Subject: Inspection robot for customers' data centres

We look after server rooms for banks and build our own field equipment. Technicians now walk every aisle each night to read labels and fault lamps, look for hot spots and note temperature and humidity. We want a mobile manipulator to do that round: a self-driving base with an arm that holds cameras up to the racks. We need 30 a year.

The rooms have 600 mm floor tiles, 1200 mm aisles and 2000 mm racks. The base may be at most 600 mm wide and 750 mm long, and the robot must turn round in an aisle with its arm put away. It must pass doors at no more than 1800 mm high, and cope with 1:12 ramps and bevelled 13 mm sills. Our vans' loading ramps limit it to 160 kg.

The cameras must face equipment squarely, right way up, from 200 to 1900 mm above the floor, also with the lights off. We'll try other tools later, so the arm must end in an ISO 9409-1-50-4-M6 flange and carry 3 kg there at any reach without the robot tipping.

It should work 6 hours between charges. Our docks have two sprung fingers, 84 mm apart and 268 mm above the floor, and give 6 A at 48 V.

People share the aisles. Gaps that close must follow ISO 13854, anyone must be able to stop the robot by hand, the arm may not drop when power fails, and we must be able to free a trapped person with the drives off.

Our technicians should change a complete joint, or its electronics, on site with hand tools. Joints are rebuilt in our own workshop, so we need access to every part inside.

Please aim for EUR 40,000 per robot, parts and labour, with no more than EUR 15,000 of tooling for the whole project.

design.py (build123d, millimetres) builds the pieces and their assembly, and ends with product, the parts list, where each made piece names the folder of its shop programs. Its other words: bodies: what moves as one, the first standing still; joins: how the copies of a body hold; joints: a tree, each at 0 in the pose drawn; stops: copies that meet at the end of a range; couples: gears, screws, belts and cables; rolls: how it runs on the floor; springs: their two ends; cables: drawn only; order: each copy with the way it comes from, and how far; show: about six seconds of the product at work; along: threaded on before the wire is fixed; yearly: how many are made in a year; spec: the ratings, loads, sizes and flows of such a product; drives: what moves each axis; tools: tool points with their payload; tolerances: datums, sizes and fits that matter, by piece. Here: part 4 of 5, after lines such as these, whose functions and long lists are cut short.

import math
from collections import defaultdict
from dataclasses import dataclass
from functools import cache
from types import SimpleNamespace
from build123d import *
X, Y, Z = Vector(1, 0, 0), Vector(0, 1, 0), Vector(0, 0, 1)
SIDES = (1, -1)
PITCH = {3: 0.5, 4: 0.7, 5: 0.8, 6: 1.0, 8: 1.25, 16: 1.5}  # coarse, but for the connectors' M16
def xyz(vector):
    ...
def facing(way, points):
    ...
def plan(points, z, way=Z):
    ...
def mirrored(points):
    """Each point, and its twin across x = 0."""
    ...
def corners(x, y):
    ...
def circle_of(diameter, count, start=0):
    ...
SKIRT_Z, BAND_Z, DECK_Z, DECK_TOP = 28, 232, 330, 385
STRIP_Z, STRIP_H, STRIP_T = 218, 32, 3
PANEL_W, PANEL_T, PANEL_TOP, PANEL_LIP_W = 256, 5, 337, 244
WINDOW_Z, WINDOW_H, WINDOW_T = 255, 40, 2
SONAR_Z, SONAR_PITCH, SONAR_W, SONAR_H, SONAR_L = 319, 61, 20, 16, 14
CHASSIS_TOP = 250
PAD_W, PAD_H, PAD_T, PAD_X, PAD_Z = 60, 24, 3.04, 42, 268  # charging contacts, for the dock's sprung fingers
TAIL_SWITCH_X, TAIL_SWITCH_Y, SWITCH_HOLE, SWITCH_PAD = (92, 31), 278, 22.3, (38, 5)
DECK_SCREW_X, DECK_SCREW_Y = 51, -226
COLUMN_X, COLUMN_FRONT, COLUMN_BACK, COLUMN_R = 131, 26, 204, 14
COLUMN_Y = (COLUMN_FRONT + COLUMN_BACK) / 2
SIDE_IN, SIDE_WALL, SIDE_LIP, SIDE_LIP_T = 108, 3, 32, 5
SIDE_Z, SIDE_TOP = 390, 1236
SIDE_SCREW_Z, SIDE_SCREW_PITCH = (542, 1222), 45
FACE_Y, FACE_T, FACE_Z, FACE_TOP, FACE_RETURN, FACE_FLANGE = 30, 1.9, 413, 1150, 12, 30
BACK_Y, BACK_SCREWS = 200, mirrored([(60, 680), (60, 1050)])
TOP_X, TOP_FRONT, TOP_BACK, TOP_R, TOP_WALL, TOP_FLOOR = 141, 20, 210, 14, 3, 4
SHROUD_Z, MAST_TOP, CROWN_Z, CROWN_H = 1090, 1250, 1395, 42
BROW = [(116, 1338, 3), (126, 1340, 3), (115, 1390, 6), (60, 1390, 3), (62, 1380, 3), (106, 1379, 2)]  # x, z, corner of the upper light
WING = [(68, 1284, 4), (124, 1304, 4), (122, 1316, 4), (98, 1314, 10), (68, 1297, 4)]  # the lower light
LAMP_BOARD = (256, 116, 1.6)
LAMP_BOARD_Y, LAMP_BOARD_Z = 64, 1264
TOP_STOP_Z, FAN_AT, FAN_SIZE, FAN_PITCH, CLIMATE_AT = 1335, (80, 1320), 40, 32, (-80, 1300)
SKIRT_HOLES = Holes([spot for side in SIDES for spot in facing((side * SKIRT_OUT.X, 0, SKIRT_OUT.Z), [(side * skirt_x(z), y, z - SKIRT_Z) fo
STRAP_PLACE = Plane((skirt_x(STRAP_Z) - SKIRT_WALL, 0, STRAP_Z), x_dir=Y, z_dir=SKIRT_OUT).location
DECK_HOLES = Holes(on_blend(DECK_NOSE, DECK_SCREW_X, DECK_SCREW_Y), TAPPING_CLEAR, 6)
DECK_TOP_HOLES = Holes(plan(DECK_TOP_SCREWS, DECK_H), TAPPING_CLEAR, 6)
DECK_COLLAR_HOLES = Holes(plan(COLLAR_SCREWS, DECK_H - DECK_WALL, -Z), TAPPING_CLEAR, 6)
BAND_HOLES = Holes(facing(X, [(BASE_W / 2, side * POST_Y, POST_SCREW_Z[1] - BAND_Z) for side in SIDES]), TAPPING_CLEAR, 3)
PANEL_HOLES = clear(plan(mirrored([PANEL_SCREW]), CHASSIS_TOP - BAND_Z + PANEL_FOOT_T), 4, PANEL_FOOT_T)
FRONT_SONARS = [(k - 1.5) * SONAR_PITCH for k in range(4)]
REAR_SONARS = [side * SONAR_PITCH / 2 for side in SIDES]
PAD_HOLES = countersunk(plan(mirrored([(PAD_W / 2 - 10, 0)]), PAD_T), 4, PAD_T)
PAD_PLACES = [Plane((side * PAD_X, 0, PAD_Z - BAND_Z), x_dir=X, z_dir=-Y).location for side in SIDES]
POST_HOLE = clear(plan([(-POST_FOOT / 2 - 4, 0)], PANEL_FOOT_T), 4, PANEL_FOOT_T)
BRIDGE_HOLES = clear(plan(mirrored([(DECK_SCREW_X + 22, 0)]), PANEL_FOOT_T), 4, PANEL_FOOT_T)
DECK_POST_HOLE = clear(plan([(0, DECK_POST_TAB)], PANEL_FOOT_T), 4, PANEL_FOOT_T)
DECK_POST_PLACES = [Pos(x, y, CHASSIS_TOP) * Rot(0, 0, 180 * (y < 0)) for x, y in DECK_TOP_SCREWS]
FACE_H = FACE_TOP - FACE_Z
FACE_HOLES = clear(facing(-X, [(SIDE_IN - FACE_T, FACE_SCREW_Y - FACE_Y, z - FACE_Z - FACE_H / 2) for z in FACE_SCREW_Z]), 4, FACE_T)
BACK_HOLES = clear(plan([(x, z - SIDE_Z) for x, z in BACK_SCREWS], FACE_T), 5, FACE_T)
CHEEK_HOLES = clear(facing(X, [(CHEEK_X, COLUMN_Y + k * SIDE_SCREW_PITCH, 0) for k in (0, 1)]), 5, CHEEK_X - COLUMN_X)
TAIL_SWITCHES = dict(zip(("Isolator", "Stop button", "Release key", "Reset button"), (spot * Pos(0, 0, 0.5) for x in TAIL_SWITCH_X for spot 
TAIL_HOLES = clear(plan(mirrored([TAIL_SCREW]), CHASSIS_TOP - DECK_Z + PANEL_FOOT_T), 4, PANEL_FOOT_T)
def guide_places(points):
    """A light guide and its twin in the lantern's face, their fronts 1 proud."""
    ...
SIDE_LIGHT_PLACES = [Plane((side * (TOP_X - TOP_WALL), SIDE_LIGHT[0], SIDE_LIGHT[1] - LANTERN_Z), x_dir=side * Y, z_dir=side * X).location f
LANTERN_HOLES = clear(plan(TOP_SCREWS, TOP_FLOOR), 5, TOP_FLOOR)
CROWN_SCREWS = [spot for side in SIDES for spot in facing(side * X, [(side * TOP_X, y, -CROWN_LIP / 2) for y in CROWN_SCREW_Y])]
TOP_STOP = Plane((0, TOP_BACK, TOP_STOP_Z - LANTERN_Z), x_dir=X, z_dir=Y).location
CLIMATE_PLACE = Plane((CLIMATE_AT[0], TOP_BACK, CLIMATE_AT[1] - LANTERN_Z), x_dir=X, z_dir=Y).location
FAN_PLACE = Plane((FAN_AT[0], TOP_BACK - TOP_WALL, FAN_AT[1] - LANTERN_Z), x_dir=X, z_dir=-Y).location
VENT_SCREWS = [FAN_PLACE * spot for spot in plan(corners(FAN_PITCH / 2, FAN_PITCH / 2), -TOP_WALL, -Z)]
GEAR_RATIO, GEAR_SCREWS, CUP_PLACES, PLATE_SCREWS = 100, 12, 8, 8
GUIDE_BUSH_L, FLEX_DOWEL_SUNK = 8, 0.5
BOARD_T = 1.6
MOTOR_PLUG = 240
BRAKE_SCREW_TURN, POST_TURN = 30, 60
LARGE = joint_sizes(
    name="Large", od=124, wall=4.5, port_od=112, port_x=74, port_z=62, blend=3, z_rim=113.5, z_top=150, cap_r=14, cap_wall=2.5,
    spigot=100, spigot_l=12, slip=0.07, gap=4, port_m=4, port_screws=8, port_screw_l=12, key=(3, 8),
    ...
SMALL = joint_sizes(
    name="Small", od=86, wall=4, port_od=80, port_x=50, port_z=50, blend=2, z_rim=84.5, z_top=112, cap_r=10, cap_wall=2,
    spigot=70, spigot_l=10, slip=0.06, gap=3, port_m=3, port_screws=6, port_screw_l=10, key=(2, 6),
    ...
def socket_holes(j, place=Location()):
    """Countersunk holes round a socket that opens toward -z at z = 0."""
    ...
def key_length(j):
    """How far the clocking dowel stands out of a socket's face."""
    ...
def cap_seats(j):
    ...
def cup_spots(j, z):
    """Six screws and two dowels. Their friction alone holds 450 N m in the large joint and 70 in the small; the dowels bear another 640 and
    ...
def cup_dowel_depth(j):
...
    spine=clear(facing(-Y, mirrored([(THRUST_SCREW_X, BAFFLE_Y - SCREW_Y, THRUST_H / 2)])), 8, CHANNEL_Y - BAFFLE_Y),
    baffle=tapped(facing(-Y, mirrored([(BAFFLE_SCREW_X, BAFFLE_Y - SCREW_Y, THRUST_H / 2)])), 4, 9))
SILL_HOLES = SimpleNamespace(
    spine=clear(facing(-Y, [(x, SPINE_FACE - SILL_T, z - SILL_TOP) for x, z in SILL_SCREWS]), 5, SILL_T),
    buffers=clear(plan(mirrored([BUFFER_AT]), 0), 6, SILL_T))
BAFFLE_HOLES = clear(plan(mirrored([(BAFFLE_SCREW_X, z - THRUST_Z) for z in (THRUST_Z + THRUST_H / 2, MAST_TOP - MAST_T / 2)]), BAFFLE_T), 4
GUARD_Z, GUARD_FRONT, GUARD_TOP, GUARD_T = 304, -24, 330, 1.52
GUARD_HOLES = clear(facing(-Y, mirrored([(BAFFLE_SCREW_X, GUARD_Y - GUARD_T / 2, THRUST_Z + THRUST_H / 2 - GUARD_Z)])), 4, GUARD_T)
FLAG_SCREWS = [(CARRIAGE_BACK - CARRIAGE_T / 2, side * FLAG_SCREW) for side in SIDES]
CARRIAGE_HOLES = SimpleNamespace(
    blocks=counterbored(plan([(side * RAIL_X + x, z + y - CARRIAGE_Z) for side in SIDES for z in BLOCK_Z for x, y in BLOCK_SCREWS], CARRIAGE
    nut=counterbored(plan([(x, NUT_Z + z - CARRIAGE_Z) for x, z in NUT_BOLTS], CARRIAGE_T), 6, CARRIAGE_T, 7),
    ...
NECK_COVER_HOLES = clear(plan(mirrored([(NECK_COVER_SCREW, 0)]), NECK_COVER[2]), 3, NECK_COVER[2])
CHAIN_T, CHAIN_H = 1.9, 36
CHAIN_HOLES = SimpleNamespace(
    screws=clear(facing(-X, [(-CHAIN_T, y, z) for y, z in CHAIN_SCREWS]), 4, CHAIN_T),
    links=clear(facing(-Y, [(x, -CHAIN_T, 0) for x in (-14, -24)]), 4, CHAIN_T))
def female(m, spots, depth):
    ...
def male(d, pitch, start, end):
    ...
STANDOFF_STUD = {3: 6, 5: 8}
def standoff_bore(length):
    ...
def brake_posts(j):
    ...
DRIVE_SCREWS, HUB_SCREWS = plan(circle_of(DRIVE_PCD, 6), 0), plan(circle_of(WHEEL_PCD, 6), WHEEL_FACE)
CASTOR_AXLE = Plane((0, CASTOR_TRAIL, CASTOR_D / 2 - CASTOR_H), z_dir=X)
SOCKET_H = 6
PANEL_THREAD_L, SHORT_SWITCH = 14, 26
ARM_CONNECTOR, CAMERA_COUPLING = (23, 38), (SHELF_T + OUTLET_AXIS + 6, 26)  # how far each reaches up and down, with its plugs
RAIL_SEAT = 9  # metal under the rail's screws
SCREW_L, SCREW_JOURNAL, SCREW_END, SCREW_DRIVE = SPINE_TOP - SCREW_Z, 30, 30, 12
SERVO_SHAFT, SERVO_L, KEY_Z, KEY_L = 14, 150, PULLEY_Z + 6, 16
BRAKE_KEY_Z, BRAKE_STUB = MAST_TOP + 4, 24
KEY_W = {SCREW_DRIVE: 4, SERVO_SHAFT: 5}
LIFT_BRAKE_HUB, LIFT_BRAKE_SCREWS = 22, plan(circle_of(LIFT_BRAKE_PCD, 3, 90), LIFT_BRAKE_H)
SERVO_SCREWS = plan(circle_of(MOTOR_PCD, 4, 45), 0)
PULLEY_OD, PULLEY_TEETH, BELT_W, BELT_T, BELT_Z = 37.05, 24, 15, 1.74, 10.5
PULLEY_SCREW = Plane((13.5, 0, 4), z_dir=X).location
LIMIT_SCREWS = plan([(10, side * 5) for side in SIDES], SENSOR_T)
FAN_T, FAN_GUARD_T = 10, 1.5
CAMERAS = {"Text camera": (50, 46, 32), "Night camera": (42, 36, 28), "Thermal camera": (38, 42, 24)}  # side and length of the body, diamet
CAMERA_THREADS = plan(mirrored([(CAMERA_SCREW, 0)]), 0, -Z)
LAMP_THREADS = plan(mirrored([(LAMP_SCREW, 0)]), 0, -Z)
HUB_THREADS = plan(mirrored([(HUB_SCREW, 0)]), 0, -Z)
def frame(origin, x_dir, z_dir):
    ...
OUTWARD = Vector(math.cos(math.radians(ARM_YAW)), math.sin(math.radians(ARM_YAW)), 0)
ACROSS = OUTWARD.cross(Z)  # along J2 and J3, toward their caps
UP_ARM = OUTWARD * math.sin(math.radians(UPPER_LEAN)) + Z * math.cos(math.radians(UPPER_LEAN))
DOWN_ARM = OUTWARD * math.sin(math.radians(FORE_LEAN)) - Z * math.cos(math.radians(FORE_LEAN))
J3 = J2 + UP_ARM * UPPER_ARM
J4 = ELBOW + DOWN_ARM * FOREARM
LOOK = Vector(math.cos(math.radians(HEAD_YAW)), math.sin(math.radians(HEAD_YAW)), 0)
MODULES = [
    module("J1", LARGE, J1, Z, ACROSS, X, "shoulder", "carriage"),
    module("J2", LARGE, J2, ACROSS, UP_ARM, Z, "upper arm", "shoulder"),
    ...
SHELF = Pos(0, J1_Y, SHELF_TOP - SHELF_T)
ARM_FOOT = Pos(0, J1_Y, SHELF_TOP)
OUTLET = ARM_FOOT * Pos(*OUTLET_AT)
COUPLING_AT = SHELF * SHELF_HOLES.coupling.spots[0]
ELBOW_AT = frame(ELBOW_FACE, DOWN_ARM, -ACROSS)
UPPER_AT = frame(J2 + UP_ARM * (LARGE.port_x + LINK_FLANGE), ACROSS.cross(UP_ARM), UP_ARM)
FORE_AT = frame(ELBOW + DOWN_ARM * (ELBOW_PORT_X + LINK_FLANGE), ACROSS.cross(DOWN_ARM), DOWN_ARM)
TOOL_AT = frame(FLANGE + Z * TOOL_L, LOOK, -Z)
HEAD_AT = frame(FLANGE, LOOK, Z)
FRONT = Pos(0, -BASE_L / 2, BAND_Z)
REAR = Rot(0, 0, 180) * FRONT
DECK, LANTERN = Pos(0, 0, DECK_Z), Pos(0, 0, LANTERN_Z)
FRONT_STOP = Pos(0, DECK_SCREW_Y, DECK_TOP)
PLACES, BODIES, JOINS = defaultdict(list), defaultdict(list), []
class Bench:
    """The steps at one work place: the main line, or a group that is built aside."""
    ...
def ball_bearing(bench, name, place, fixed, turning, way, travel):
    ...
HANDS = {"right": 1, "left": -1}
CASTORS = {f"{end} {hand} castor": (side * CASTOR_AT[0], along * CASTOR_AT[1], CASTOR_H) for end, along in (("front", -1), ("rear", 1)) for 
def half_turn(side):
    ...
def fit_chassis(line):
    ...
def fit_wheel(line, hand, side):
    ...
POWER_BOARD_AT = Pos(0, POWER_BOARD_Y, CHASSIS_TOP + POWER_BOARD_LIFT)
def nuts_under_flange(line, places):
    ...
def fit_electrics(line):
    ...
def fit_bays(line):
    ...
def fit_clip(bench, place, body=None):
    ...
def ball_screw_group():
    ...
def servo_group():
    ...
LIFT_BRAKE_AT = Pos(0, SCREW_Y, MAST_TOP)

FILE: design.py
def column_group():
    bench, spine_at, mast_at, sill_at = Bench("column", "base"), Pos(0, 0, SPINE_Z), Pos(0, 0, SPINE_TOP), Pos(0, 0, SILL_TOP)
    bench.put("Spine", spine_at)
    for side in SIDES:
        rail_at = frame((side * RAIL_X, SPINE_FACE, RAIL_Z), X, -Y)
        bench.put("Rail", rail_at, -Y)
        bench.screws("Cap screw M5x20", plan([(0, y) for y in RAIL_SCREW_Z], RAIL_SEAT), rail_at)
        for z in BLOCK_Z:
            bench.put("Rail block", rail_at * Pos(0, z - RAIL_Z), Z, 320, "carriage")
    bench.add(ball_screw_group(), -Y, 100)
    bench.screws("Cap screw M8x70", THRUST_HOLES.spine.seats, Pos(0, SCREW_Y, THRUST_Z), 80)
    top = Bench("mast top", "base")
    plate = top.put("Mast plate", mast_at)
    outer, _ = ball_bearing(top, "Floating bearing", Pos(0, SCREW_Y, SPINE_TOP + 1), "base", "ball screw", -Z, 30)
    JOINS.append([outer, plate, "press"])
    bench.add(top)
    bench.screws("Cap screw M8x20", MAST_HOLES.spine.seats, mast_at)
    bench.put(f"Key {KEY_W[SCREW_DRIVE]}x{KEY_L}", Pos(0, SCREW_Y, BRAKE_KEY_Z), Y, 30, "ball screw")
    _, hub = bench.unit([("Lift brake", LIFT_BRAKE_AT), ("Lift brake hub", LIFT_BRAKE_AT, "ball screw")])
    JOINS.append([hub, "Ball screw-1", "press"])
    bench.screws("Cap screw M4x35", LIFT_BRAKE_SCREWS, LIFT_BRAKE_AT)
    bench.put("Column foot", Pos(0, 0, CHASSIS_TOP), -Z)
    bench.screws("Cap screw M8x25", COLUMN_FOOT_HOLES.spine.seats, Pos(0, 0, CHASSIS_TOP))
    bench.add(servo_group(), Z, 180)
    bench.wind("Belt", Pos(0, (SCREW_Y + MOTOR_Y) / 2, PULLEY_Z + BELT_Z))  # endless: it passes flat under the screw's end and over the slack motor's pulley
    bench.screws("Cap screw M5x16", plan(MOTOR_PLATE_SCREWS, PLATE), Pos(0, MOTOR_Y, SPINE_Z))
    sill = Bench("sill", "base")
    sill.put("Sill", sill_at)
    sill.screws("Buffer", SILL_HOLES.buffers.spots, sill_at, 20)
    sill.screws("Nut M6", plan(mirrored([BUFFER_AT]), -SILL_T, -Z), sill_at, 20)
    bench.add(sill, -Y, 100)
    bench.screws("Cap screw M5x12", SILL_HOLES.spine.seats, sill_at, 80)
    baffle_at = frame((0, BAFFLE_Y, THRUST_Z), X, -Y)
    bench.put("Baffle", baffle_at, Z, 960)
    bench.screws("Button screw M4x10", BAFFLE_HOLES.seats[2:], baffle_at)
    bench.put("Belt guard", Pos(0, 0, GUARD_Z), -Y, 100)
    bench.screws("Button screw M4x12", GUARD_HOLES.seats, Pos(0, 0, GUARD_Z))
    bench.screws("Buffer", MAST_HOLES.buffers.spots, mast_at, 20)
    for place in SPINE_CLIPS:
        fit_clip(bench, place)
    for z in SENSOR_Z:
        sensor_at = frame((SPINE_X, SENSOR_Y, z), Y, X)
        bench.put("Limit sensor", sensor_at, X)
        bench.screws("Cap screw M3x14", LIMIT_SCREWS, sensor_at)
    bench.put("Chain bracket", Pos(CHAIN_FIXED), -X)
    bench.screws("Button screw M4x8", CHAIN_HOLES.screws.seats, Pos(CHAIN_FIXED))
    bench.screws("Standoff M5x40", SPINE_HOLES.sides.spots, spine_at)
    bench.screws("Standoff M5x20", SPINE_HOLES.back.spots, spine_at)
    return bench


def fit_switch(bench, name, place, wall):
    way = Plane(place).z_dir
    bench.put(name, place, way)
    bench.put("Panel nut", place * Pos(0, 0, -wall), -way, 48)


def panel_group(name, at, sonars):
    bench, out = Bench(name.lower(), "base"), -Plane(at).y_dir
    panel = bench.put(name, at)
    for x in sonars:
        bench.put("Sonar", at * frame((x, 0, SONAR_Z - BAND_Z), X, -Y), out, 30, glue=panel)
    bench.put("End strip", at * frame((0, 0, STRIP_Z + STRIP_H / 2 - BAND_Z), X, -Y), out, 20, glue=panel)
    return bench

def fit_base_covers(line):
    for place in POST_PLACES:
        line.put("Cover post", place, Plane(place).x_dir)
        line.screws("Cap screw M4x10", POST_HOLE.seats, place, 90)
    bridge_at = Pos(0, DECK_SCREW_Y, CHASSIS_TOP)
    bridge = Bench("deck bridge", "base")
    bridge.put("Deck bridge", bridge_at)
    fit_switch(bridge, "Stop button", FRONT_STOP, SWITCH_PAD[1])
    line.add(bridge)
    line.screws("Cap screw M4x10", BRIDGE_HOLES.seats, bridge_at)
    for place in DECK_POST_PLACES:
        line.put("Deck post", place)
        line.screws("Cap screw M4x10", DECK_POST_HOLE.seats, place, 150)
    front, rear = panel_group("Front panel", FRONT, FRONT_SONARS), panel_group("Rear panel", REAR, REAR_SONARS)
    front.put("Laser window", FRONT * frame((0, WINDOW_T, WINDOW_Z + WINDOW_H / 2 - BAND_Z), X, -Y), -Y, 20, glue="Front panel-1")
    for place in PAD_PLACES:
        rear.put("Charge contact", REAR * place, Y)
        rear.screws("Sunk screw M4x16", PAD_HOLES.seats, REAR * place)
        rear.screws("Nut M4", [spot * Pos(0, 0, -PAD_T - PANEL_T) * Rot(180, 0, 0) for spot in PAD_HOLES.spots], REAR * place)
    for panel, at in ((front, FRONT), (rear, REAR)):
        line.add(panel, -Plane(at).y_dir)
        line.screws("Cap screw M4x10", PANEL_HOLES.seats, at, 100)
    for side in SIDES:
        band = line.put("Band", half_turn(side) * Pos(0, 0, BAND_Z), side * X, 150)
        line.screws("Tapping screw 3.5x13", BAND_HOLES.seats, half_turn(side) * Pos(0, 0, BAND_Z))
        line.put("Side strip", half_turn(side) * Pos(0, 0, STRIP_Z), side * X, 150, glue=band)
    tail = Bench("deck tail", "base")
    tail.put("Deck tail", DECK)
    for name, place in TAIL_SWITCHES.items():
        fit_switch(tail, name, DECK * place, SWITCH_PAD[1])
    line.add(tail, [Z * 95, Y * 150])
    line.screws("Cap screw M4x10", TAIL_HOLES.seats, DECK)
    deck = Bench("deck", "base")
    deck.put("Deck", DECK)
    deck.put("Collar", Pos(0, 0, DECK_TOP))
    deck.screws("Tapping screw 3.5x13", DECK_COLLAR_HOLES.seats, DECK, 70)
    line.add(deck, [Z * 60, -Y * 660])
    line.screws("Tapping screw 3.5x13", DECK_HOLES.seats + DECK_TOP_HOLES.seats, DECK)
    for side in SIDES:
        cheek_at = Pos(0, 0, SIDE_SCREW_Z[0]) * Rot(0, 90 - 90 * side, 0)
        line.put("Collar cheek", cheek_at, side * X)
        line.screws("Button screw M5x12", CHEEK_HOLES.seats, cheek_at)
    for side in SIDES:
        skirt_at = half_turn(side) * Pos(0, 0, SKIRT_Z)
        line.put("Skirt", skirt_at, [Z * (STRIP_Z - BAND_Z), -side * Y * 340])
        if side > 0:
            for hand in SIDES:
                line.put("Skirt strap", half_turn(hand) * STRAP_PLACE, Y, 30)
        line.screws("Tapping screw 3.5x13", SKIRT_HOLES.seats, skirt_at)


def fit_carriage(line):
    bench, at = Bench("carriage", "carriage"), frame((0, CARRIAGE_BACK, CARRIAGE_Z), X, -Y)
    plate = bench.put("Carriage", at)
    for spot in CARRIAGE_HOLES.dowels.spots:
        bench.put("Dowel 6x20", at * spot * Pos(0, 0, -10), -Y, 20, press=plate)
    bench.put("Neck", Pos(0, 0, NECK_Z), -Y)
    bench.screws("Cap screw M6x20", CARRIAGE_HOLES.neck.seats, at)
    cover_at = frame((0, NECK_CHIN[0], NECK_Z + NECK_WAY_Z), X, -Y)
    bench.put("Neck cover", cover_at, -Y)
    bench.screws("Button screw M3x6", NECK_COVER_HOLES.seats, cover_at)
    bench.put("Chain bracket", Pos(CHAIN_MOVING), -X)
    bench.screws("Button screw M4x8", CHAIN_HOLES.screws.seats, Pos(CHAIN_MOVING))
    line.add(bench, -Y)
    line.screws("Cap screw M5x16", CARRIAGE_HOLES.blocks.seats, at, body="carriage")
    line.screws("Cap screw M6x20", CARRIAGE_HOLES.nut.seats, at, body="carriage")
    fit_clip(line, frame((CARRIAGE_CLIP[0], CARRIAGE_FRONT, CARRIAGE_CLIP[1]), Z, -Y), "carriage")
    flag_at = frame((CARRIAGE_X + FLAG_LIFT, 0, FLAG_Z), Y, X)
    line.screws(f"Standoff M3x{FLAG_LIFT}", CARRIAGE_HOLES.flag.spots, at, body="carriage")
    line.put("Limit flag", flag_at, X, body="carriage")
    line.screws("Button screw M3x6", plan(FLAG_SCREWS, FLAG_T), flag_at, body="carriage")


LAMP_BOARD_AT = frame((0, LAMP_BOARD_Y, LAMP_BOARD_Z + LAMP_BOARD[1] / 2), X, -Y)


def lantern_group():
    bench = Bench("lantern", "base")
    lantern = bench.put("Lantern", LANTERN)
    for name, places in (("Brow light", guide_places(BROW)), ("Wing light", guide_places(WING))):
        for place in places:
            bench.put(name, LANTERN * place, -Y, 20, glue=lantern)
    for place in SIDE_LIGHT_PLACES:
        bench.put("Side light", LANTERN * place, Plane(place).z_dir, 20, glue=lantern)
    bench.put("Fan", LANTERN * FAN_PLACE, Z, 120)
    bench.put("Fan guard", LANTERN * FAN_PLACE * Pos(0, 0, FAN_T), Z, 120)
    bench.screws("Button screw M3x20", VENT_SCREWS, LANTERN)
    bench.screws("Nut M3", plan(corners(FAN_PITCH / 2, FAN_PITCH / 2), FAN_T + FAN_GUARD_T), LANTERN * FAN_PLACE, 20)
    fit_switch(bench, "Climate sensor", LANTERN * CLIMATE_PLACE, TOP_WALL)
    fit_switch(bench, "Stop button", LANTERN * TOP_STOP, TOP_WALL)
    return bench


def fit_column_covers(line):
    for hand, side in HANDS.items():
        bench = Bench(f"{hand} column cover", "base")
        face_at = Pos(0, FACE_Y, FACE_Z + FACE_H / 2) * Rot(0, 90 - 90 * side, 0)
        bench.put("Column side", Pos(0, COLUMN_Y, SIDE_Z) * half_turn(side) * Pos(SIDE_IN, 0))
        bench.put("Column face", face_at, -side * X)
        bench.screws("Button screw M4x6", FACE_HOLES.seats, face_at, 30)
        line.add(bench, [-Y * 4, side * X * 110])
        line.screws("Button screw M5x10", facing(side * X, [(side * COLUMN_X, COLUMN_Y + k * SIDE_SCREW_PITCH, SIDE_SCREW_Z[1]) for k in (0, 1)]))
    back_at = frame((0, BACK_Y, SIDE_Z), -X, Y)
    line.put("Column back", back_at, Y)
    line.screws("Button screw M5x10", BACK_HOLES.seats, back_at)
    line.put("Shroud", Pos(0, 0, SHROUD_Z), Z, 180)
    line.add(lantern_group())
    line.screws("Cap screw M5x20", LANTERN_HOLES.seats, LANTERN, 30)
    line.put("Lamp board", LAMP_BOARD_AT, Z, 150)
    line.put("Crown", Pos(0, 0, CROWN_Z))
    line.screws("Tapping screw 3.5x13", CROWN_SCREWS, Pos(0, 0, CROWN_Z))


def fit_shelf(line):
    bench = Bench("shelf", "carriage")
    shelf = bench.put("Shelf", SHELF)
    bench.put("Camera coupling", COUPLING_AT, -Z)
    bench.put("Conduit outlet", OUTLET)
    bench.screws("Tapping screw 3.5x25", plan(OUTLET_SCREWS, 0, -Z), SHELF)
    bench.put("Valance", SHELF, -Z)
    bench.screws("Cap screw M4x10", VALANCE_HOLES.seats, SHELF)
    bench.put("Dowel 6x20", ARM_FOOT * Pos(*FOOT_DOWEL, -12), press=shelf)
    line.add(bench, -Y, 220)
    line.screws("Cap screw M8x20", SHELF_HOLES.neck.seats, SHELF, body="carriage")


def fit_key(bench, j, socket_at, piece, body=None):
    """The clocking dowel in a socket's face."""
    bench.put("Dowel {}x{}".format(*j.key), socket_at * Pos(j.r_key, 0, -key_length(j)), -Plane(socket_at).z_dir, 20, body, press=piece)


def motor_group(m):
    """Motor plate, shaft and wave generator, with the motor housing over them."""
    j, size, rear, front = m.j, m.j.name, m.axis, -m.axis
    at = lambda z: m.at * Pos(0, 0, z)
    bench = Bench(f"{m.name} motor", m.housing)
    plate = bench.put(f"{size} motor plate", at(j.z_plate))
    bench.put(f"{size} input seal", at(j.z_flange - 1.3 - j.in_seal[2]), rear, 20, press=plate)
    outer, front_ring = ball_bearing(bench, f"{size} motor bearing", at(j.z_flange - 1), m.housing, m.rotor, rear, 20)
    JOINS.append([outer, plate, "press"])
    spindle = Bench(f"{m.name} shaft", m.rotor)
    shaft = spindle.put(f"{size} motor shaft", at(j.z_gear))
    m.magnets = spindle.put(f"{size} rotor", at(j.z_stack), rear, 70, glue=shaft)
    spindle.put(f"{size} guide bush", at(j.z_shaft), rear, 20, press=shaft)
    bench.add(spindle, rear, 50)
    m.wave = bench.put(f"{size} wave generator", at(j.z_gear), front, 30, m.rotor, press=shaft)
    _, rear_ring = ball_bearing(bench, f"{size} motor bearing", at(j.z_rear), m.housing, m.rotor, rear, 40)
    JOINS.extend([[front_ring, shaft, "press"], [rear_ring, shaft, "press"]])
    case = Bench(f"{m.name} stator", m.housing)
    sleeve = case.put(f"{size} motor housing", at(j.z_flange))
    m.stack = case.put(f"{size} stator", at(j.z_stack), front, glue=sleeve)
    bench.add(case, rear, 80)
    m.shaft = shaft
    return bench


def module_group(m):
    """The output bearing, outer plate, output seal and flange go in from the front, the gear, motor, brake, encoders and board from the rear."""
    j, size, rear, front = m.j, m.j.name, m.axis, -m.axis
    at, out = (lambda z, base=base: base * Pos(0, 0, z) for base in (m.at, m.out))
    bench = Bench(f"{m.name} module", m.housing)
    m.case = bench.put(f"{size} housing", m.at)
    fit_key(bench, j, port(m), m.case)
    bench.unit([(f"{size} output bearing outer ring", at(j.plate_t)), (f"{size} output bearing inner ring", out(j.plate_t), m.output)], front, 30)
    plate = bench.put(f"{size} outer plate", m.at, front, 20)
    bench.screws(f"Sunk screw M{j.plate_m}x{j.plate_screw_l}", outer_plate_holes(j)[0].seats, m.at)
    bench.put(f"{size} output seal", at(0.5), front, 20, press=plate)
    flange = bench.put(f"{size} output flange", m.out, front, 40, m.output)
    for spot in cup_spots(j, j.z_cross - cup_dowel_depth(j)).dowels:
        bench.put("Dowel {}x{}".format(*j.cup_dowel), m.out * spot, rear, j.z_top, m.output, press=flange)
    bench.put(f"{size} inner plate", out(j.z_cross), rear, j.z_top, m.output)
    m.cup = bench.put(f"{size} flexspline", out(j.z_cup), rear, j.z_top, m.output)
    ring_at = out(j.z_cup + j.cup_boss[1])
    bench.put(f"{size} washer ring", ring_at, rear, j.z_top, m.output)
    bench.screws(f"Cap screw M{j.cup_m}x{j.cup_screw_l}", washer_ring_holes(j).seats, ring_at, j.z_top, m.output)
    pipe = bench.put(f"{size} cable tube", out(j.z_dish), rear, j.z_top, m.output, glue=flange)
    bench.put(f"{size} V-ring", out(j.z_gear), rear, j.z_top, m.output, press=pipe)
    bench.put(f"{size} circular spline", at(j.z_gear), rear, j.z_top)
    bench.add(motor_group(m), rear, j.z_top)
    bench.screws(f"Cap screw M{j.gear_m}x{j.gear_screw_l}", gear_screw_holes(j)[0].seats, at(j.z_flange), j.z_top)
    bench.unit([(f"{size} brake", at(j.z_brake)), (f"{size} brake hub", at(j.z_brake), m.rotor)], rear)
    bench.screws(f"Cap screw M3x{j.brake_screw_l}", plan(circle_of(j.brake_pcd, 3, BRAKE_SCREW_TURN), j.brake_h), at(j.z_brake))
    bench.put(f"{size} motor encoder ring", at(j.z_shaft), rear, 40, m.rotor, glue=m.shaft)
    bench.put(f"{size} output encoder ring", out(j.z_rings), rear, 40, m.output, glue=pipe)
    bench.screws(f"Standoff M3x{j.post_h}", brake_posts(j), at(j.z_brake))
    bench.put(f"{size} driver board", at(j.z_board), rear)
    bench.screws(f"Standoff M3x{j.cap_post_h}", plan(circle_of(j.brake_pcd, 3, POST_TURN), BOARD_T), at(j.z_board))
    return bench


def link_group(name, j, at, length, sizes, sockets):
    """A tube in its sleeve, with an end bonded and pinned in each mouth."""
    bench, way = Bench(f"{name.lower()} link", "upper arm" if j is LARGE else "forearm"), Plane(at).z_dir
    pipe = bench.put(f"{name} tube", at)
    bench.put(f"{name} sleeve", at, way, length + 10)
    bench.screws("Button screw M3x6", sleeve_holes(j, length, sizes).seats, at)
    for socket_at, side, pin in zip(sockets, SIDES, link_pins(j, length).spots):
        end = bench.put(f"{j.name} link end", socket_at * Rot(180, 0, 0), -side * way, 40, glue=pipe)
        bench.put("Dowel {}x{}".format(*LINK_PIN), at * pin * Pos(0, 0, -LINK_PIN[1]), Plane(at * pin).z_dir, 30, press=end)
    return bench


def head_group():
    bench, back = Bench("head", "head"), -LOOK
    bench.put("Head plate", HEAD_AT)
    bench.put("Grommet", HEAD_AT * Pos(0, 0, -HEAD_PLATE_T), -Z, 20)
    bench.put("Dowel 6x12", HEAD_AT * Pos(TOOL_PCD / 2, 0, -5), press="Head plate-1")
    fit_key(bench, SMALL, TOOL_AT, bench.put("Tool flange", TOOL_AT))
    bench.screws("Cap screw M6x16", plan(circle_of(TOOL_PCD, 4, 45), -HEAD_PLATE_T, -Z), HEAD_AT)
    bench.put("Camera bracket", HEAD_AT, -Z)
    bench.screws("Cap screw M4x8", BRACKET_HOLES.plate.seats, HEAD_AT)
    bench.put("Camera hub", HEAD_AT * frame((BRACKET_X - BRACKET_T, 0, HUB_Z), Y, -X), back, 30)
    bench.screws("Cap screw M3x8", BRACKET_HOLES.hub.seats, HEAD_AT)
    for name, y, z in [*zip(CAMERAS, (0, EYE_PITCH, -EYE_PITCH), [EYE_Z] * 3), ("Head lamp", 0, HEAD_LAMP_Z)]:
        bench.put(name, HEAD_AT * frame((BRACKET_X, y, z), Y, X), LOOK, 80)
    bench.screws("Cap screw M3x8", BRACKET_HOLES.units.seats, HEAD_AT)
    shell = bench.put("Head shell", HEAD_AT, back, 110)
    bench.screws("Tapping screw 3.5x16", HEAD_PLATE_HOLES.shell.seats, HEAD_AT)
    for place in ARCH_PLACES:
        bench.put("Head arch", HEAD_AT * place, Plane(HEAD_AT * place).z_dir, 20, glue=shell)
    bezel = bench.put("Head bezel", HEAD_AT, LOOK, 30)
    bench.screws("Tapping screw 3.5x16", BEZEL_HOLES.seats, HEAD_AT)
    for name, y in (("Pane", 0), ("Pane", EYE_PITCH), ("Germanium pane", -EYE_PITCH)):
        bench.put(name, HEAD_AT * frame((HEAD_T / 2 - PANE_T, y, EYE_Z), Y, X), LOOK, 20, glue=bezel)
    return bench


def port(m):
    return m.at * m.j.port.location


def arm_group():
    bench = Bench("arm", "upper arm")

    def screw_socket(j, socket_at, body, on=bench):
        on.screws(f"Sunk screw M{j.port_m}x{j.port_screw_l}", socket_holes(j).seats, socket_at, 60, body)

    base, shoulder, elbow, *wrist = MODULES
    modules = {m.name: module_group(m) for m in MODULES}
    bench.add(modules["J2"])
    bench.add(link_group("Upper", LARGE, UPPER_AT, UPPER_TUBE, UPPER_SLEEVE, (port(shoulder), port(elbow))), UP_ARM)
    screw_socket(LARGE, port(shoulder), "upper arm")
    bench.add(modules["J1"], -ACROSS)
    screw_socket(LARGE, port(base), base.housing)
    foot = Bench("foot", "carriage")
    fit_key(foot, LARGE, ARM_FOOT * FOOT_SOCKET, foot.put("Arm foot", ARM_FOOT))
    fit_switch(foot, "Arm connector", ARM_FOOT * FOOT_CONNECTOR, FOOT_PILOT_H + FOOT_FLOOR)
    bench.add(foot, -Z)
    screw_socket(LARGE, ARM_FOOT * FOOT_SOCKET, "carriage")
    bench.add(modules["J3"], UP_ARM)
    screw_socket(LARGE, port(elbow), "upper arm")
    forearm = link_group("Forearm", SMALL, FORE_AT, FORE_TUBE, FORE_SLEEVE, (ELBOW_AT * ELBOW_PORT.location, port(wrist[0])))
    casting = Bench("elbow", "forearm")
    piece = casting.put("Elbow", ELBOW_AT)
    fit_key(casting, LARGE, ELBOW_AT, piece)
    fit_key(casting, SMALL, ELBOW_AT * ELBOW_PORT.location, piece)
    forearm.add(casting, -DOWN_ARM)
    screw_socket(SMALL, ELBOW_AT * ELBOW_PORT.location, "forearm", forearm)
    bench.add(forearm, -ACROSS)
    screw_socket(LARGE, ELBOW_AT, "forearm")
    for m in wrist:
        bench.add(modules[m.name], Plane(port(m)).z_dir)
        screw_socket(SMALL, port(m), m.housing)
    bench.add(head_group(), -Z)
    screw_socket(SMALL, TOOL_AT, "head")
    for m in MODULES:  # the caps go on when the cables are plugged in
        bench.put(f"{m.j.name} gasket", m.at * m.j.slant.location, m.axis, body=m.housing, glue=m.case)
        bench.put(f"{m.j.name} cap", m.at, m.axis, body=m.housing)
        bench.screws("Cap screw M3x6", cap_seats(m.j), m.at, body=m.housing)
    return bench


def build_robot():
    line = Bench("robot", "base")
    fit_chassis(line)
    for hand, side in HANDS.items():
        fit_wheel(line, hand, side)
    fit_electrics(line)
    line.add(column_group(), Z, 160)
    line.screws("Cap screw M8x40", COLUMN_FOOT_HOLES.bolts.seats, Pos(0, 0, CHASSIS_TOP))
    nuts_under_flange(line, FOOT_BOLT_Y)
    fit_bays(line)  # the battery is the ballast for the arm
    fit_carriage(line)
    fit_shelf(line)
    line.add(arm_group(), Z, 60)
    line.screws("Cap screw M8x25", SHELF_HOLES.foot.seats, SHELF, 100, "carriage")
    fit_column_covers(line)  # all covers go on last, and come off with the robot standing whole
    fit_base_covers(line)
    return line.steps


ORDER = build_robot()


# ---------------------------------------------------------------- Pieces, axes and drives
ALLOY, SHEET_ALLOY, STRONG_ALLOY, CAST_ALLOY, PROFILE_ALLOY = "aluminium 6061-T6", "aluminium 5052-H32", "aluminium 7075-T6", "aluminium A356", "aluminium 6063-T6"
STEEL, NYLON = "mild steel S235", "PA12"
BLACK, SILVER, CHAMPAGNE, CHARCOAL, BLUE = "#141416 paint", "#c8c8c4 paint", "#c9c4b8 paint", "#33332f paint", "#5b8fe0 plastic"


def sized(*names):
    return [f"{j.name} {name}" for j in (LARGE, SMALL) for name in names]


MADE = {
    (STEEL, "dark grey paint"): ["Floor plate", "Web", "Castor bracket", "Swing stop", "Chassis plate"],
    (STEEL, "zinc steel"): ["Thrust cover", "Servo plate", "Chain bracket", "Limit flag"],
    (STEEL, SILVER): ["Sill"],
    (STEEL, BLACK): ["Baffle"],
    (STEEL, "blackened steel"): sized("washer ring"),
    ("steel C45", "blackened steel"): ["Pivot", *sized("outer plate", "inner plate")],
    ("alloy steel 42CrMo4", "steel"): sized("motor shaft"),
    ("spring steel", "blackened steel"): ["Wheel spring"],
    ("stainless steel 304", "stainless steel"): sized("cable tube"),
    ("copper", "nickel"): ["Charge contact"],
    (ALLOY, "aluminium"): ["Swing arm", "Spring seat", "Spring post", "Column foot", "Mast plate", "Thrust block", "Nut bracket", "Upper tube", "Forearm tube", *sized("motor plate", "motor housing")],
    (ALLOY, "anodised aluminium"): ["Neck", "Shelf", "Arm foot", "Tool flange", *sized("link end")],
    (ALLOY, "black anodised aluminium"): ["Carriage", "Head plate"],
    (STRONG_ALLOY, "anodised aluminium"): sized("output flange"),
    (PROFILE_ALLOY, "aluminium"): ["Spine"],
    (PROFILE_ALLOY, "anodised aluminium"): ["Column side"],
    (SHEET_ALLOY, SILVER): ["Band"],
    (SHEET_ALLOY, BLACK): ["Column face", "Column back", "Belt guard", "Neck cover"],
    (SHEET_ALLOY, "aluminium"): ["Camera bracket"],
    (CAST_ALLOY, CHAMPAGNE): ["Elbow", *sized("housing")],
    ("ABS", "#141416 plastic"): ["Skirt", "Deck"],
    ("acrylic", BLUE): ["Side strip", "End strip", "Head arch"],
    ("acrylic", "#1a1214 plastic"): ["Laser window"],
    ("acrylic", "#dff4ff plastic"): ["Brow light", "Wing light", "Side light"],
    ("foam", "black rubber"): sized("gasket"),
    (NYLON, "grey plastic"): ["Cover post", "Deck bridge", "Deck post", "Skirt strap"],
    (NYLON, SILVER): ["Front panel", "Rear panel", "Crown", "Valance", "Upper sleeve", "Forearm sleeve"],
    (NYLON, BLACK): ["Deck tail", "Collar", "Collar cheek", "Shroud", "Conduit outlet", "Head shell", "Head bezel"],
    (NYLON, CHARCOAL): sized("cap"),
    (NYLON, "#2a3fb0 paint"): ["Lantern"],
    ("FR4", "green"): ["Power board", "Lamp board", *sized("driver board")]}
PIECES = {name: {"folder": name.lower().replace(" ", "_"), "material": material, "finish": finish} for (material, finish), names in MADE.items() for name in names}


def buy(what, material, finish, threads=None, **grams):
    """A bought unit, with the mass of each of its parts."""
    for part, mass in grams.items():
        name = part.replace("_", " ")
        PIECES[name] = {"bought": what, "material": material, "finish": finish, "grams": mass}
        if name in (threads or {}):
            PIECES[name]["threads"] = threads[name]


STANDARDS = {"Cap screw": "ISO4762", "Button screw": "ISO7380", "Sunk screw": "ISO10642", "Set screw": "ISO4026", "Tapping screw": "TAPPING", "Dowel": "ISO2338", "Nut": "ISO10511"}
for name in PLACES:
    kind, _, size = name.rpartition(" ")
    if kind in STANDARDS and name not in PIECES:
        PIECES[name] = {"bought": f"{STANDARDS[kind]} {size}"}
    elif kind == "Standoff":
        m, length = map(int, size[1:].split("x"))
        stud = STANDOFF_STUD[m]
        PIECES[name] = {"bought": f"male-female hexagon standoff M{m} x {length} + {stud}", "material": "brass", "finish": "nickel",
                        "threads": male(m, PITCH[m], 0, -stud) + female(m, plan([(0, 0)], length), standoff_bore(length))}

for j, bearing, rating, gear, motor, brake, grams in (
        (LARGE, "6805", 24.3, "32, 100 to 1, 137 N m", "85 x 23, 48 V, 2.4 N m, 10.5 A", 3.2, (173, 127, 445, 178, 267, 461, 191, 390, 40)),
        (SMALL, "6803", 8.36, "20, 100 to 1, 40 N m", "50 x 14, 48 V, 0.42 N m, 4.4 A", 0.4, (71, 49, 130, 56, 84, 106, 42, 100, 14))):
    outer, inner, circular, cup, wave, stack, magnets, coil, hub = grams
    parts = lambda **masses: {f"{j.name} {part}": mass for part, mass in masses.items()}
    buy("crossed roller bearing {} x {} x {}, split outer ring, {} kN".format(*j.cross, rating), "bearing steel", "steel", **parts(output_bearing_outer_ring=outer, output_bearing_inner_ring=inner))
    buy(f"strain wave reducer, cup component set {gear}, large bore N6, two dowel holes", "steel", "steel", **parts(circular_spline=circular, flexspline=cup, wave_generator=wave))
    buy(f"frameless motor {motor}", "steel", "dark steel", **parts(rotor=magnets))
    buy(f"frameless motor {motor}", "steel", "copper", **parts(stator=stack))
    buy(f"thin spring-applied brake {brake} N m, 48 V", "steel", "zinc steel", {f"{j.name} brake": female(3, brake_posts(j), STANDOFF_STUD[3] + 1)}, **parts(brake=coil, brake_hub=hub))
    for part, sizes in (("output seal", j.out_seal), ("input seal", j.in_seal)):
        PIECES[f"{j.name} {part}"] = {"bought": "shaft seal {} x {} x {}, NBR".format(*sizes), "material": "rubber NBR", "finish": "black rubber"}
    PIECES[f"{j.name} V-ring"] = {"bought": f"V-ring for shaft {j.tube[0]:.0f}, NBR", "material": "rubber NBR", "finish": "black rubber"}
    PIECES[f"{j.name} guide bush"] = {"bought": "sintered bush {} x {} x {}, oiled".format(*j.guide_bush, GUIDE_BUSH_L), "material": "bronze", "finish": "bronze"}
    for part, od, pairs in zip(("output encoder ring", "motor encoder ring"), j.rings, (16, 24)):  # unlike pitches keep each ring's field off the other's chips
        PIECES[f"{j.name} {part}"] = {"bought": f"magnetic encoder ring {od}, two tracks of {pairs - 1} and {pairs} pole pairs, absolute", "material": "steel", "finish": "dark steel"}
    for part in ("outer", "inner"):
        PIECES[f"{j.name} motor bearing {part} ring"] = {"bought": f"BEARING {bearing}"}
for part in ("outer", "inner"):
    PIECES[f"Floating bearing {part} ring"] = {"bought": "BEARING 6002"}

buy("angular contact ball bearing 7002, 15 x 32 x 9, paired", "bearing steel", "steel", Thrust_bearing_outer_ring=22, Thrust_bearing_inner_ring=9)
buy("swivel castor 75, offset 20, polyurethane, top plate, 100 kg", "steel", "zinc steel", Castor_plate=153, Castor_fork=194)
buy("swivel castor 75, offset 20, polyurethane, top plate, 100 kg", "polyurethane", "grey plastic", Castor_wheel=87)
buy("wheel hub gear motor 48 V 200 W, planetary 25 to 1, 15 N m, brake and encoder", "steel", "black paint",
    {"Wheel drive case": female(5, DRIVE_SCREWS, 12), "Wheel drive output": female(5, HUB_SCREWS, 10)}, Wheel_drive_case=2100, Wheel_drive_output=350)
buy("drive wheel 150 x 40, polyurethane on aluminium", "aluminium", "aluminium", Wheel_centre=480)
buy("drive wheel 150 x 40, polyurethane on aluminium", "polyurethane", "dark grey rubber", Tyre=250)
buy("flanged sintered bush 20 x 26 x 11", "bronze", "bronze", Bush=19)
buy("large washer M8, ISO 7093", "steel", "zinc steel", Large_washer=6)
buy("profile rail and carriages 20, standard, 840 long, 17.8 kN", "steel", "steel", {"Rail block": female(5, plan(BLOCK_SCREWS, RAIL_H), 6.5)}, Rail=1850, Rail_block=300)
buy("ball screw 20 x 10 with flanged nut, ends machined, 6 mm hexagon socket in the top end", "steel", "steel", {"Ball screw": male(THRUST_BALL[0], 1, -2 * THRUST_BALL[2], -SCREW_JOURNAL)}, Ball_screw=2150, Ball_nut=338)
buy("self-locking bearing nut M15 x 1", "steel", "blackened steel", {"Lock nut": [{"male": False, "d": THRUST_BALL[0], "pitch": 1, "from": [0, 0, 0], "to": [0, 0, -8]}]}, Lock_nut=17)
buy("servo motor 60 square, 48 V 400 W, 1.27 N m, brake 1.5 N m and absolute encoder", "steel", "black paint", {"Servo case": female(5, SERVO_SCREWS, 10)}, Servo_case=1740, Servo_shaft=60)
for name, bore in (("Screw pulley", SCREW_DRIVE), ("Motor pulley", SERVO_SHAFT)):
    buy(f"timing pulley HTD 5M, {PULLEY_TEETH} teeth, 15 wide, bore {bore}", "aluminium", "aluminium", {name: female(5, [PULLEY_SCREW], 13.5 - bore / 2)}, **{name: 59})
    buy(f"parallel key {KEY_W[bore]} x {KEY_W[bore]} x {KEY_L}", "steel", "steel", **{f"Key {KEY_W[bore]}x{KEY_L}": KEY_W[bore] - 2})
buy("timing belt HTD 5M, 300 long, 15 wide", "rubber", "black rubber", Belt=18)
buy("polyurethane buffer 20 x 25, stud M6 x 12", "rubber", "#c0281e rubber", {"Buffer": male(6, 1, 0, -BUFFER_STUD)}, Buffer=14)
buy("inductive proximity sensor 24 V, 5 mm, flat, sensing upward, break contact", "plastic", "black plastic", Limit_sensor=25)
buy("lithium battery pack 48 V 30 Ah in a steel case, with protection, thermistor, 50 A fuse, switched charge port and a monitor on CAN", "steel", "dark grey paint", Battery=14500)
for name, what, grams in (
        ("Computer", "industrial computer 24 V 60 W, passively cooled, two ports with power over Ethernet", 2300),
        ("Arm controller", "real-time robot controller 24 V 20 W, CAN, RS-485, watchdog output, 48 V 20 A led through", 900),
        ("Wheel driver", "two-axis controller for the wheels, 48 V, 2 x 15 A, logic 24 V, safe torque off, brake outputs", 330),
        ("Lift driver", "controller for the lift, 48 V, 30 A peak, logic 24 V, safe torque off, two brake outputs, 24 V sensor inputs", 300),
        ("Safety relay", "programmable two-channel safety relay 24 V, monitored reset, feedback loop, delayed contacts for 60 V", 320),
        ("Contactor", "contactor 48 V 100 A, coil 24 V, mirror contact", 380), ("Brake chopper", "brake chopper for 48 V, opens at 57 V, with 4 ohm resistor, 800 W for 1 s", 260),
        ("Converter 24 V", "DC converter 48 to 24 V, 8 A", 290), ("Converter 12 V", "DC converter 48 to 12 V, 8 A", 290), ("Radio", "wireless client 12 V 6 W", 140),
        ("Laser scanner", "laser scanner 3 W, 10 m, two field outputs, power over Ethernet", 200)):
    buy(what, "aluminium", "dark grey paint", **{name: grams})
buy("ultrasonic range sensor 12 V, 40 kHz", "plastic", "black plastic", Sonar=8)
PANEL_THREAD = male(22, 1.5, 0, -PANEL_THREAD_L)
buy("emergency stop button 22 mm, two break contacts", "plastic", "#c0281e plastic", {"Stop button": PANEL_THREAD}, Stop_button=55)
buy("battery isolator switch 22 mm, 48 V 50 A", "plastic", "black plastic", {"Isolator": PANEL_THREAD}, Isolator=70)
buy("push button 22 mm, one make contact, blue", "plastic", "#2a3fb0 plastic", {"Reset button": PANEL_THREAD}, Reset_button=20)
buy("key switch 22 mm, spring return, two make contacts", "plastic", "black plastic", {"Release key": PANEL_THREAD}, Release_key=35)
buy("keyed hybrid connector M17, two 25 A and four signal contacts, panel socket and plug", "zinc", "nickel", {"Arm connector": male(22, 1.5, 0, -ARM_CONNECTOR[0])}, Arm_connector=70)
buy("keyed M12 Ethernet bulkhead coupling, thread M16 x 1.5, with its two plugs", "zinc", "nickel", {"Camera coupling": male(COUPLING_M, PITCH[COUPLING_M], 0, 2 - SHELF_T)}, Camera_coupling=40)
buy("optical drop sensor 24 V, break contact, looped in series", "plastic", "black plastic", Drop_sensor=15)
buy("spring-applied brake 2 N m, 24 V, keyed hub bore 12", "steel", "zinc steel", Lift_brake=380, Lift_brake_hub=45)
buy("panel nut M22 x 1.5", "plastic", "black plastic", {"Panel nut": [{"male": False, "d": 22, "pitch": 1.5, "from": [0, 0, 0], "to": [0, 0, -6]}]}, Panel_nut=3)
buy("fan 40 x 10, 12 V 1 W", "plastic", "black plastic", Fan=14)
buy("fan guard 40", "steel", "zinc steel", Fan_guard=5)
buy("nylon P-clip 10 mm, 10 wide, M4, black", "plastic", "black plastic", Cable_clip=1)
buy("edge protection channel for 5 mm plate, EPDM, 270 long", "rubber EPDM", "black rubber", Edge_trim=10)
buy("push-in grommet for a 12 mm hole in 3 mm plate, bore 8, EPDM", "rubber EPDM", "black rubber", Grommet=1)
buy("Ethernet hub, three ports with 12 V, powered over its uplink", "aluminium", "dark grey paint", {"Camera hub": female(3, HUB_THREADS, 7)}, Camera_hub=45)
buy("temperature and humidity probe 12 V, RS-485, for a 22 mm hole", "plastic", "black plastic", {"Climate sensor": PANEL_THREAD}, Climate_sensor=25)

for name, what, grams in (("Text camera", "block camera 5 MP with lens, 12 V 4 W, Ethernet", 190), ("Night camera", "low-light camera with lens, 12 V 3 W, Ethernet", 120), ("Thermal camera", "thermal camera core 384 x 288, 12 V 2 W, Ethernet", 90)):
    buy(what, "aluminium", "black paint", {name: female(3, CAMERA_THREADS, 7)}, **{name: grams})
buy("LED bar light 48 V 5 W, CAN, with bus terminator", "aluminium", "white plastic", {"Head lamp": female(3, LAMP_THREADS, 7)}, Head_lamp=120)
buy("coated window 36 x 1.5", "glass", "clear", Pane=4)
buy("germanium window 36 x 1.5", "glass", "dark steel", Germanium_pane=8)
for name in ("Belt", "Edge trim"):
    PIECES[name]["flexible"] = True

# Each axis: range from the pose, rated and peak torque, speed. The torques are the lesser of the gear's rating and 70% of the motor's through it.
# The ranges are the modules' own; the controller keeps the head off the arm and the arm off the column, which leaves J1 about 200 degrees
AXES = {"J1": ((-228, 112), 137, 333, 60), "J2": ((-94, 146), 137, 333, 60), "J3": ((-19, 281), 137, 333, 90), **{name: ((-170, 170), 29, 82, 90) for name in ("J4", "J5", "J6")}}


def hinge(name, on, moves, at, axis, **more):
    return {"name": name, "type": "hinge", "on": on, "moves": moves, "at": xyz(at), "axis": xyz(axis), **more}


JOINTS = [{"name": "lift", "type": "slide", "on": "base", "moves": "carriage", "at": [0, SCREW_Y, NUT_Z], "axis": [0, 0, 1], "range": [-LIFT_DOWN, LIFT_UP]},
          hinge("ball screw", "base", "ball screw", (0, SCREW_Y, SCREW_Z), Z), hinge("servo", "base", "servo", (0, MOTOR_Y, SPINE_Z), Z)]
COUPLES = [{"follows": "ball screw", "drive": "lift", "ratio": -360 / LIFT_LEAD, "between": ["Ball screw-1", "Ball nut-1"], "unit": True},
           {"follows": "servo", "drive": "ball screw", "between": ["Screw pulley-1", "Motor pulley-1"], "belt": "Belt-1"}]
DRIVES = [{"joint": "lift", "by": ["Servo case-1", "Servo shaft-1"], "rated": 680, "peak": 2000, "speed": 75, "brake": True}]
STOPS = [{"joint": "lift", "at": -LIFT_DOWN, "between": ["Carriage-1", "Buffer-1"]}, {"joint": "lift", "at": LIFT_UP, "between": ["Carriage-1", "Buffer-3"]}]
SPRINGS, ROLLING = [], []
for m in MODULES:
    span, rated, peak, speed = AXES[m.name]
    housing_moves = m.name in ("J1", "J2")
    on, moves = (m.output, m.housing) if housing_moves else (m.housing, m.output)
    JOINTS += [hinge(m.name, on, moves, m.origin, m.axis, range=span), hinge(m.rotor, m.housing, m.rotor, m.origin + m.axis * m.j.z_stack, m.axis)]
    COUPLES.append({"follows": m.rotor, "drive": m.name, "ratio": GEAR_RATIO if housing_moves else -GEAR_RATIO, "between": [m.wave, m.cup], "unit": True})
    DRIVES.append({"joint": m.name, "by": [m.stack, m.magnets], "rated": rated, "peak": peak, "speed": speed, "brake": True})
for k, (hand, side) in enumerate(HANDS.items(), 1):
    swing, wheel = f"{hand} swing", f"{hand} wheel"
    JOINTS += [hinge(swing, "base", swing, (side * SPRING_X, -SWING_L, AXLE_Z), X, range=[-SWING_RANGE, SWING_RANGE]), hinge(wheel, swing, wheel, (side * WHEEL_X, 0, AXLE_Z), X)]
    STOPS += [{"joint": swing, "at": end * SWING_RANGE, "between": [f"Swing arm-{k}", f"Swing stop-{k}"]} for end in SIDES]
    SPRINGS.append({"copy": f"Wheel spring-{k}", "from": ["base", [side * SPRING_X, SPRING_Y, SPRING_Z + SPRING_FITTED]], "to": [swing, [side * SPRING_X, SPRING_Y, SPRING_Z]]})
    DRIVES.append({"joint": wheel, "by": [f"Wheel drive case-{k}", f"Wheel drive output-{k}"], "rated": 15, "peak": 40, "speed": 610, "brake": True})
    ROLLING.append([wheel, f"Tyre-{k}"])
for k, (name, at) in enumerate(CASTORS.items(), 1):
    JOINTS += [hinge(name, "base", name, at, Z), hinge(f"{name} wheel", name, f"{name} wheel", Vector(at) + CASTOR_AXLE.origin, X)]
    ROLLING.append([f"{name} wheel", f"Castor wheel-{k}"])

# ---------------------------------------------------------------- Cables
CABLES = []
CABLE_BEND = 3.45  # in diameters
RED, ORANGE, YELLOW, GREY, NAVY = (f"{colour} rubber" for colour in ("red", "orange", "yellow", "grey", "blue"))
CORES = ((1, RED), (-1, "black rubber"))


def run(d, *legs):
    """Points along straight runs and round bends. Each leg is a body and the corners that it carries."""
    course = [(body, Vector(corner)) for body, *points in legs for corner in points]
    ways = [(b - a).normalized() for (_, a), (_, b) in zip(course, course[1:])]
    through, radius = [[course[0][0], xyz(course[0][1]), xyz(ways[0])]], CABLE_BEND * d
    for (body, corner), before, after in zip(course[1:], ways, ways[1:]):
        turn = math.radians(before.get_angle(after))
        if turn < 1e-3:
            through.append([body, xyz(corner), xyz(after)])
            continue
        start, inward = corner - before * (radius * math.tan(turn / 2)), (after - before * before.dot(after)).normalized()
        for a in (0, turn / 2, turn) if turn > 1 else (0, turn):
            through.append([body, xyz(start + (before * math.sin(a) + inward * (1 - math.cos(a))) * radius), xyz(before * math.cos(a) + inward * math.sin(a))])
    return [*through, [course[-1][0], xyz(course[-1][1]), xyz(ways[-1])]]


def abreast(through, offset):
    """The way of one core in a bundle, which starts so far off the bundle's middle."""
    offset, before, moved = Vector(offset), Vector(through[0][2]), []
    for body, point, way in through:
        way = Vector(way)
        offset, before = offset - (before + way) * (offset.dot(way) / (1 + before.dot(way))), way
        moved.append([body, xyz(Vector(point) + offset), xyz(way)])
    return moved


def cable(d, through, finish="black rubber"):
    CABLES.append({"d": d, "finish": finish, "through": through})


def lay(d, *legs, finish="black rubber"):
    cable(d, run(d, *legs), finish)


def along_at(z, *points):
    return [(x, y, z) for x, y, *_ in points]


def hop(d, start, z, *via, finish="black rubber"):
    """In the base: from the points of start to height z, along it, and on through the points of the last of via."""
    lay(d, ("base", *start, *along_at(z, start[-1], *via[:-1], via[-1][0]), *via[-1]), finish=finish)


def jack(name, along, across=0):
    """A keyed socket in a bought unit's row."""
    return [xyz((UNITS[name].place * Pos(across, along, UNITS[name].size[2] + SOCKET_H)).position)]


def terminal(name, pole=0):
    """A keyed plug on the power board."""
    x, y = POWER_PLUGS[name]
    return [xyz((POWER_BOARD_AT * Pos(x + 3.6 * pole, y, BOARD_T + 10)).position)]


def from_computer(along, z, x):
    """Up through the chassis plate's window."""
    socket_at = jack("Computer", along)
    return [*socket_at, *along_at(z, socket_at[0], (x, BAY_WINDOW_Y))]


# The arm's three cores: which sockets take each and on which side, its place round a cable tube's axis, and across and along a port
ARM_CORES = [SimpleNamespace(finish=RED, kind="power", pin=2.5, in_tube=135, in_port=(-1.2, 1.6)), SimpleNamespace(finish="black rubber", kind="power", pin=-2.5, in_tube=255, in_port=(-1.2, -1.6)),
             SimpleNamespace(finish=GREY, kind="control", pin=0, in_tube=15, in_port=(2, 0))]
CONTROL_D, BRAKE_LEAD_D, CORE_OFFSET, MOTOR_PITCH = 3, 1.5, 1.8, 3.5
SOCKET_RISE = {"power": 2.6, "control": 4}


def core_d(core, j):
    return j.bus_d if core.kind == "power" else CONTROL_D


def around(m, turn, *points, across=0):
    """Points given as radius and z, in a plane through a module's axis or so far beside it."""
    return [(m.at * Rot(0, 0, turn) * Pos(r, across, z)).position for r, z in points]


def over_the_rim(m, name, d, across, z, rise=SOCKET_RISE["power"]):
    """From height z at the housing's wall, up past the brake and over the driver board's rim into a socket."""
    j = m.j
    socket_at, lane, level = j.sockets[name], math.sqrt((j.bore / 2 - d / 2 - 0.3) ** 2 - across**2), j.z_board + BOARD_T + rise
    return around(m, socket_at.turn, (lane, z), (lane, level), (socket_at.mouth, level), across=across)


def in_tube(m, core, z):
    return around(m, core.in_tube, (CORE_OFFSET, z))[0]


def up_the_tube(m, core):
    """From the motor's end of the cable tube, in which the cores twist, through the driver board into a socket."""
    socket_at, level = m.j.sockets[f"tube {core.kind}"], m.j.z_board + BOARD_T + SOCKET_RISE[core.kind]
    return m.housing, in_tube(m, core, m.j.z_rear), in_tube(m, core, level), *around(m, socket_at.turn, (socket_at.mouth, level), across=-core.pin)


def through_port(m, core, d, reach, spread=1):
    """From so far outside the port's face, past the motor to the driver board."""
    j, (across, along) = m.j, (spread * offset for offset in core.in_port)
    mouth = around(m, 0, (j.port_x + reach, j.port_z + along), (j.od / 2 - 3.5 - along / 2, j.port_z + along), across=across)
    return m.housing, *mouth, *over_the_rim(m, f"port {core.kind}", d, core.pin, j.z_rear, SOCKET_RISE[core.kind])


def backward(*legs):
    return [(body, *reversed(points)) for body, *points in reversed(legs)]


def wire_arm():
    base, shoulder, elbow, first, second, third = MODULES
    for m in MODULES:
        j, brake = m.j, m.j.z_brake + m.j.brake_h - 5
        out = j.z_rear - 0.9 + CABLE_BEND * j.lead_d
        for across in (-MOTOR_PITCH, 0, MOTOR_PITCH):
            through_slot = around(m, MOTOR_PLUG, (j.r_winding, j.z_rear - 1), (j.r_winding, out), across=across)
            lay(j.lead_d, (m.housing, *through_slot, *over_the_rim(m, "motor", j.lead_d, across, out)), finish=ORANGE)
        lay(BRAKE_LEAD_D, (m.housing, *around(m, j.sockets["brake"].turn, (j.brake_od / 2, brake)), *over_the_rim(m, "brake", BRAKE_LEAD_D, 0, brake)), finish=NAVY)
    for core in ARM_CORES:
        large, small = core_d(core, LARGE), core_d(core, SMALL)
        connector = FOOT_CONNECTOR.position.Z + ARM_CONNECTOR[0] - FOOT_H - LARGE.gap
        lay(large, (base.output, in_tube(base, core, connector), in_tube(base, core, LARGE.z_cup)), up_the_tube(base, core), finish=core.finish)
        lay(large, *backward(through_port(base, core, large, LARGE.z_cup)), up_the_tube(shoulder, core), finish=core.finish)
        lay(large, *backward(through_port(shoulder, core, large, 30, 3)), through_port(elbow, core, large, 30, 3), finish=core.finish)
        in_elbow = (elbow.output, in_tube(elbow, core, -LARGE.gap - ELBOW_PORT_Z + 3 * core.in_port[1]), in_tube(elbow, core, LARGE.z_cup))
        lay(small, *backward(in_elbow, up_the_tube(elbow, core)), through_port(first, core, small, 30, 3), finish=core.finish)
        for inner, outer in ((first, second), (second, third)):
            lay(small, *backward(up_the_tube(inner, core)), through_port(outer, core, small, SMALL.z_cup), finish=core.finish)


def in_arm_plane(middle, outward, across, up):
    return middle + OUTWARD * outward + ACROSS * across + Z * up


def conduit():
    """From the shelf's outlet in a loop to the upper sleeve, over the elbow, and round the wrist to the head."""
    outlet, mouth = (Plane(at * plane.location) for at, plane in ((OUTLET, OUTLET_MOUTH), (HEAD_AT, GLAND_MOUTH)))
    upper, fore = (lambda z, at=at, sizes=sizes: (at * Pos(sizes[1], 0, z)).position for at, sizes in ((UPPER_AT, UPPER_SLEEVE), (FORE_AT, FORE_SLEEVE)))
    return run(CONDUIT_D, ("carriage", outlet.offset(-CONDUIT_GRIP).origin, outlet.offset(147).origin), ("shoulder", (-253, -165, 1168)),
               ("upper arm", upper(-22), upper(UPPER_TUBE + 27), in_arm_plane(J3, -74, -30, 127)), ("forearm", in_arm_plane(J3, 31, -103, 93), fore(-107), fore(FORE_TUBE + 44), in_arm_plane(J4, 152, -82, 15)),
               ("wrist 1", in_arm_plane(J4, 41, -183, 56)), ("wrist 2", in_arm_plane(J4, -117, -33, -88)), ("head", mouth.offset(90).origin, mouth.offset(-CONDUIT_GRIP).origin))


CHAIN_X, CHAIN_ARCH, CHAIN_D, CAMERA_D = -110, 1150, 11.5, 4
BUNDLE_BEND, BUNDLE_Z, BUNDLE_LOW = 4.4, 345, 980  # the bundle bends like a cable of this diameter; its heights in the base and round the carriage's edge
ON_CARRIAGE, HUB_X = CARRIAGE_FRONT - CLIP_RISE, BRACKET_X - BRACKET_T - HUB[2] / 2
CHAIN_Y = [y - CHAIN_T - CHAIN_D / 2 for _, y, _ in (CHAIN_FIXED, CHAIN_MOVING)]


def energy_chain(x):
    return run(CHAIN_D, ("base", (x, CHAIN_Y[0], CHAIN_FIXED[2] - CHAIN_H / 2), (x, CHAIN_Y[0], CHAIN_ARCH)), ("carriage", (x, CHAIN_Y[1], CHAIN_ARCH), (x, CHAIN_Y[1], CHAIN_MOVING[2] - CHAIN_H / 2)))


def up_the_column():
    """The bundle's middle: up the spine in its clips, through the energy chain, round the carriage's edge and through its clip."""
    edge, (clip_x, clip_z) = -CARRIAGE_X - 6, CARRIAGE_CLIP
    clipped = [(-SPINE_X - CLIP_RISE, CHAIN_CLIP_Y, height) for height in (CHAIN_CLIP_Z[0] - 25, CHAIN_CLIP_Z[1] + 20)]
    rising = run(BUNDLE_BEND, ("base", (CHAIN_X, 60, BUNDLE_Z), (CHAIN_X, CHAIN_CLIP_Y, BUNDLE_Z), (CHAIN_X, CHAIN_CLIP_Y, SIDE_Z + 25), *clipped,
                               (CHAIN_X, CHAIN_Y[0], CHAIN_FIXED[2] - 40), (CHAIN_X, CHAIN_Y[0], CHAIN_FIXED[2] - 28)))
    hanging = run(BUNDLE_BEND, ("carriage", (CHAIN_X, CHAIN_Y[1], NUT_Z + 20), (CHAIN_X, CHAIN_Y[1], BUNDLE_LOW + 35), (edge, SCREW_Y - 8, BUNDLE_LOW), (edge, ON_CARRIAGE, BUNDLE_LOW),
                                (clip_x - 17, ON_CARRIAGE, clip_z), (clip_x + 7, ON_CARRIAGE, clip_z), (clip_x + 15, ON_CARRIAGE + 1.4, clip_z), (clip_x + 19, ON_CARRIAGE + 1.4, clip_z)))
    return rising + energy_chain(CHAIN_X) + hanging


def in_head(*points):
    return "head", *[(HEAD_AT * Pos(point)).position for point in points]
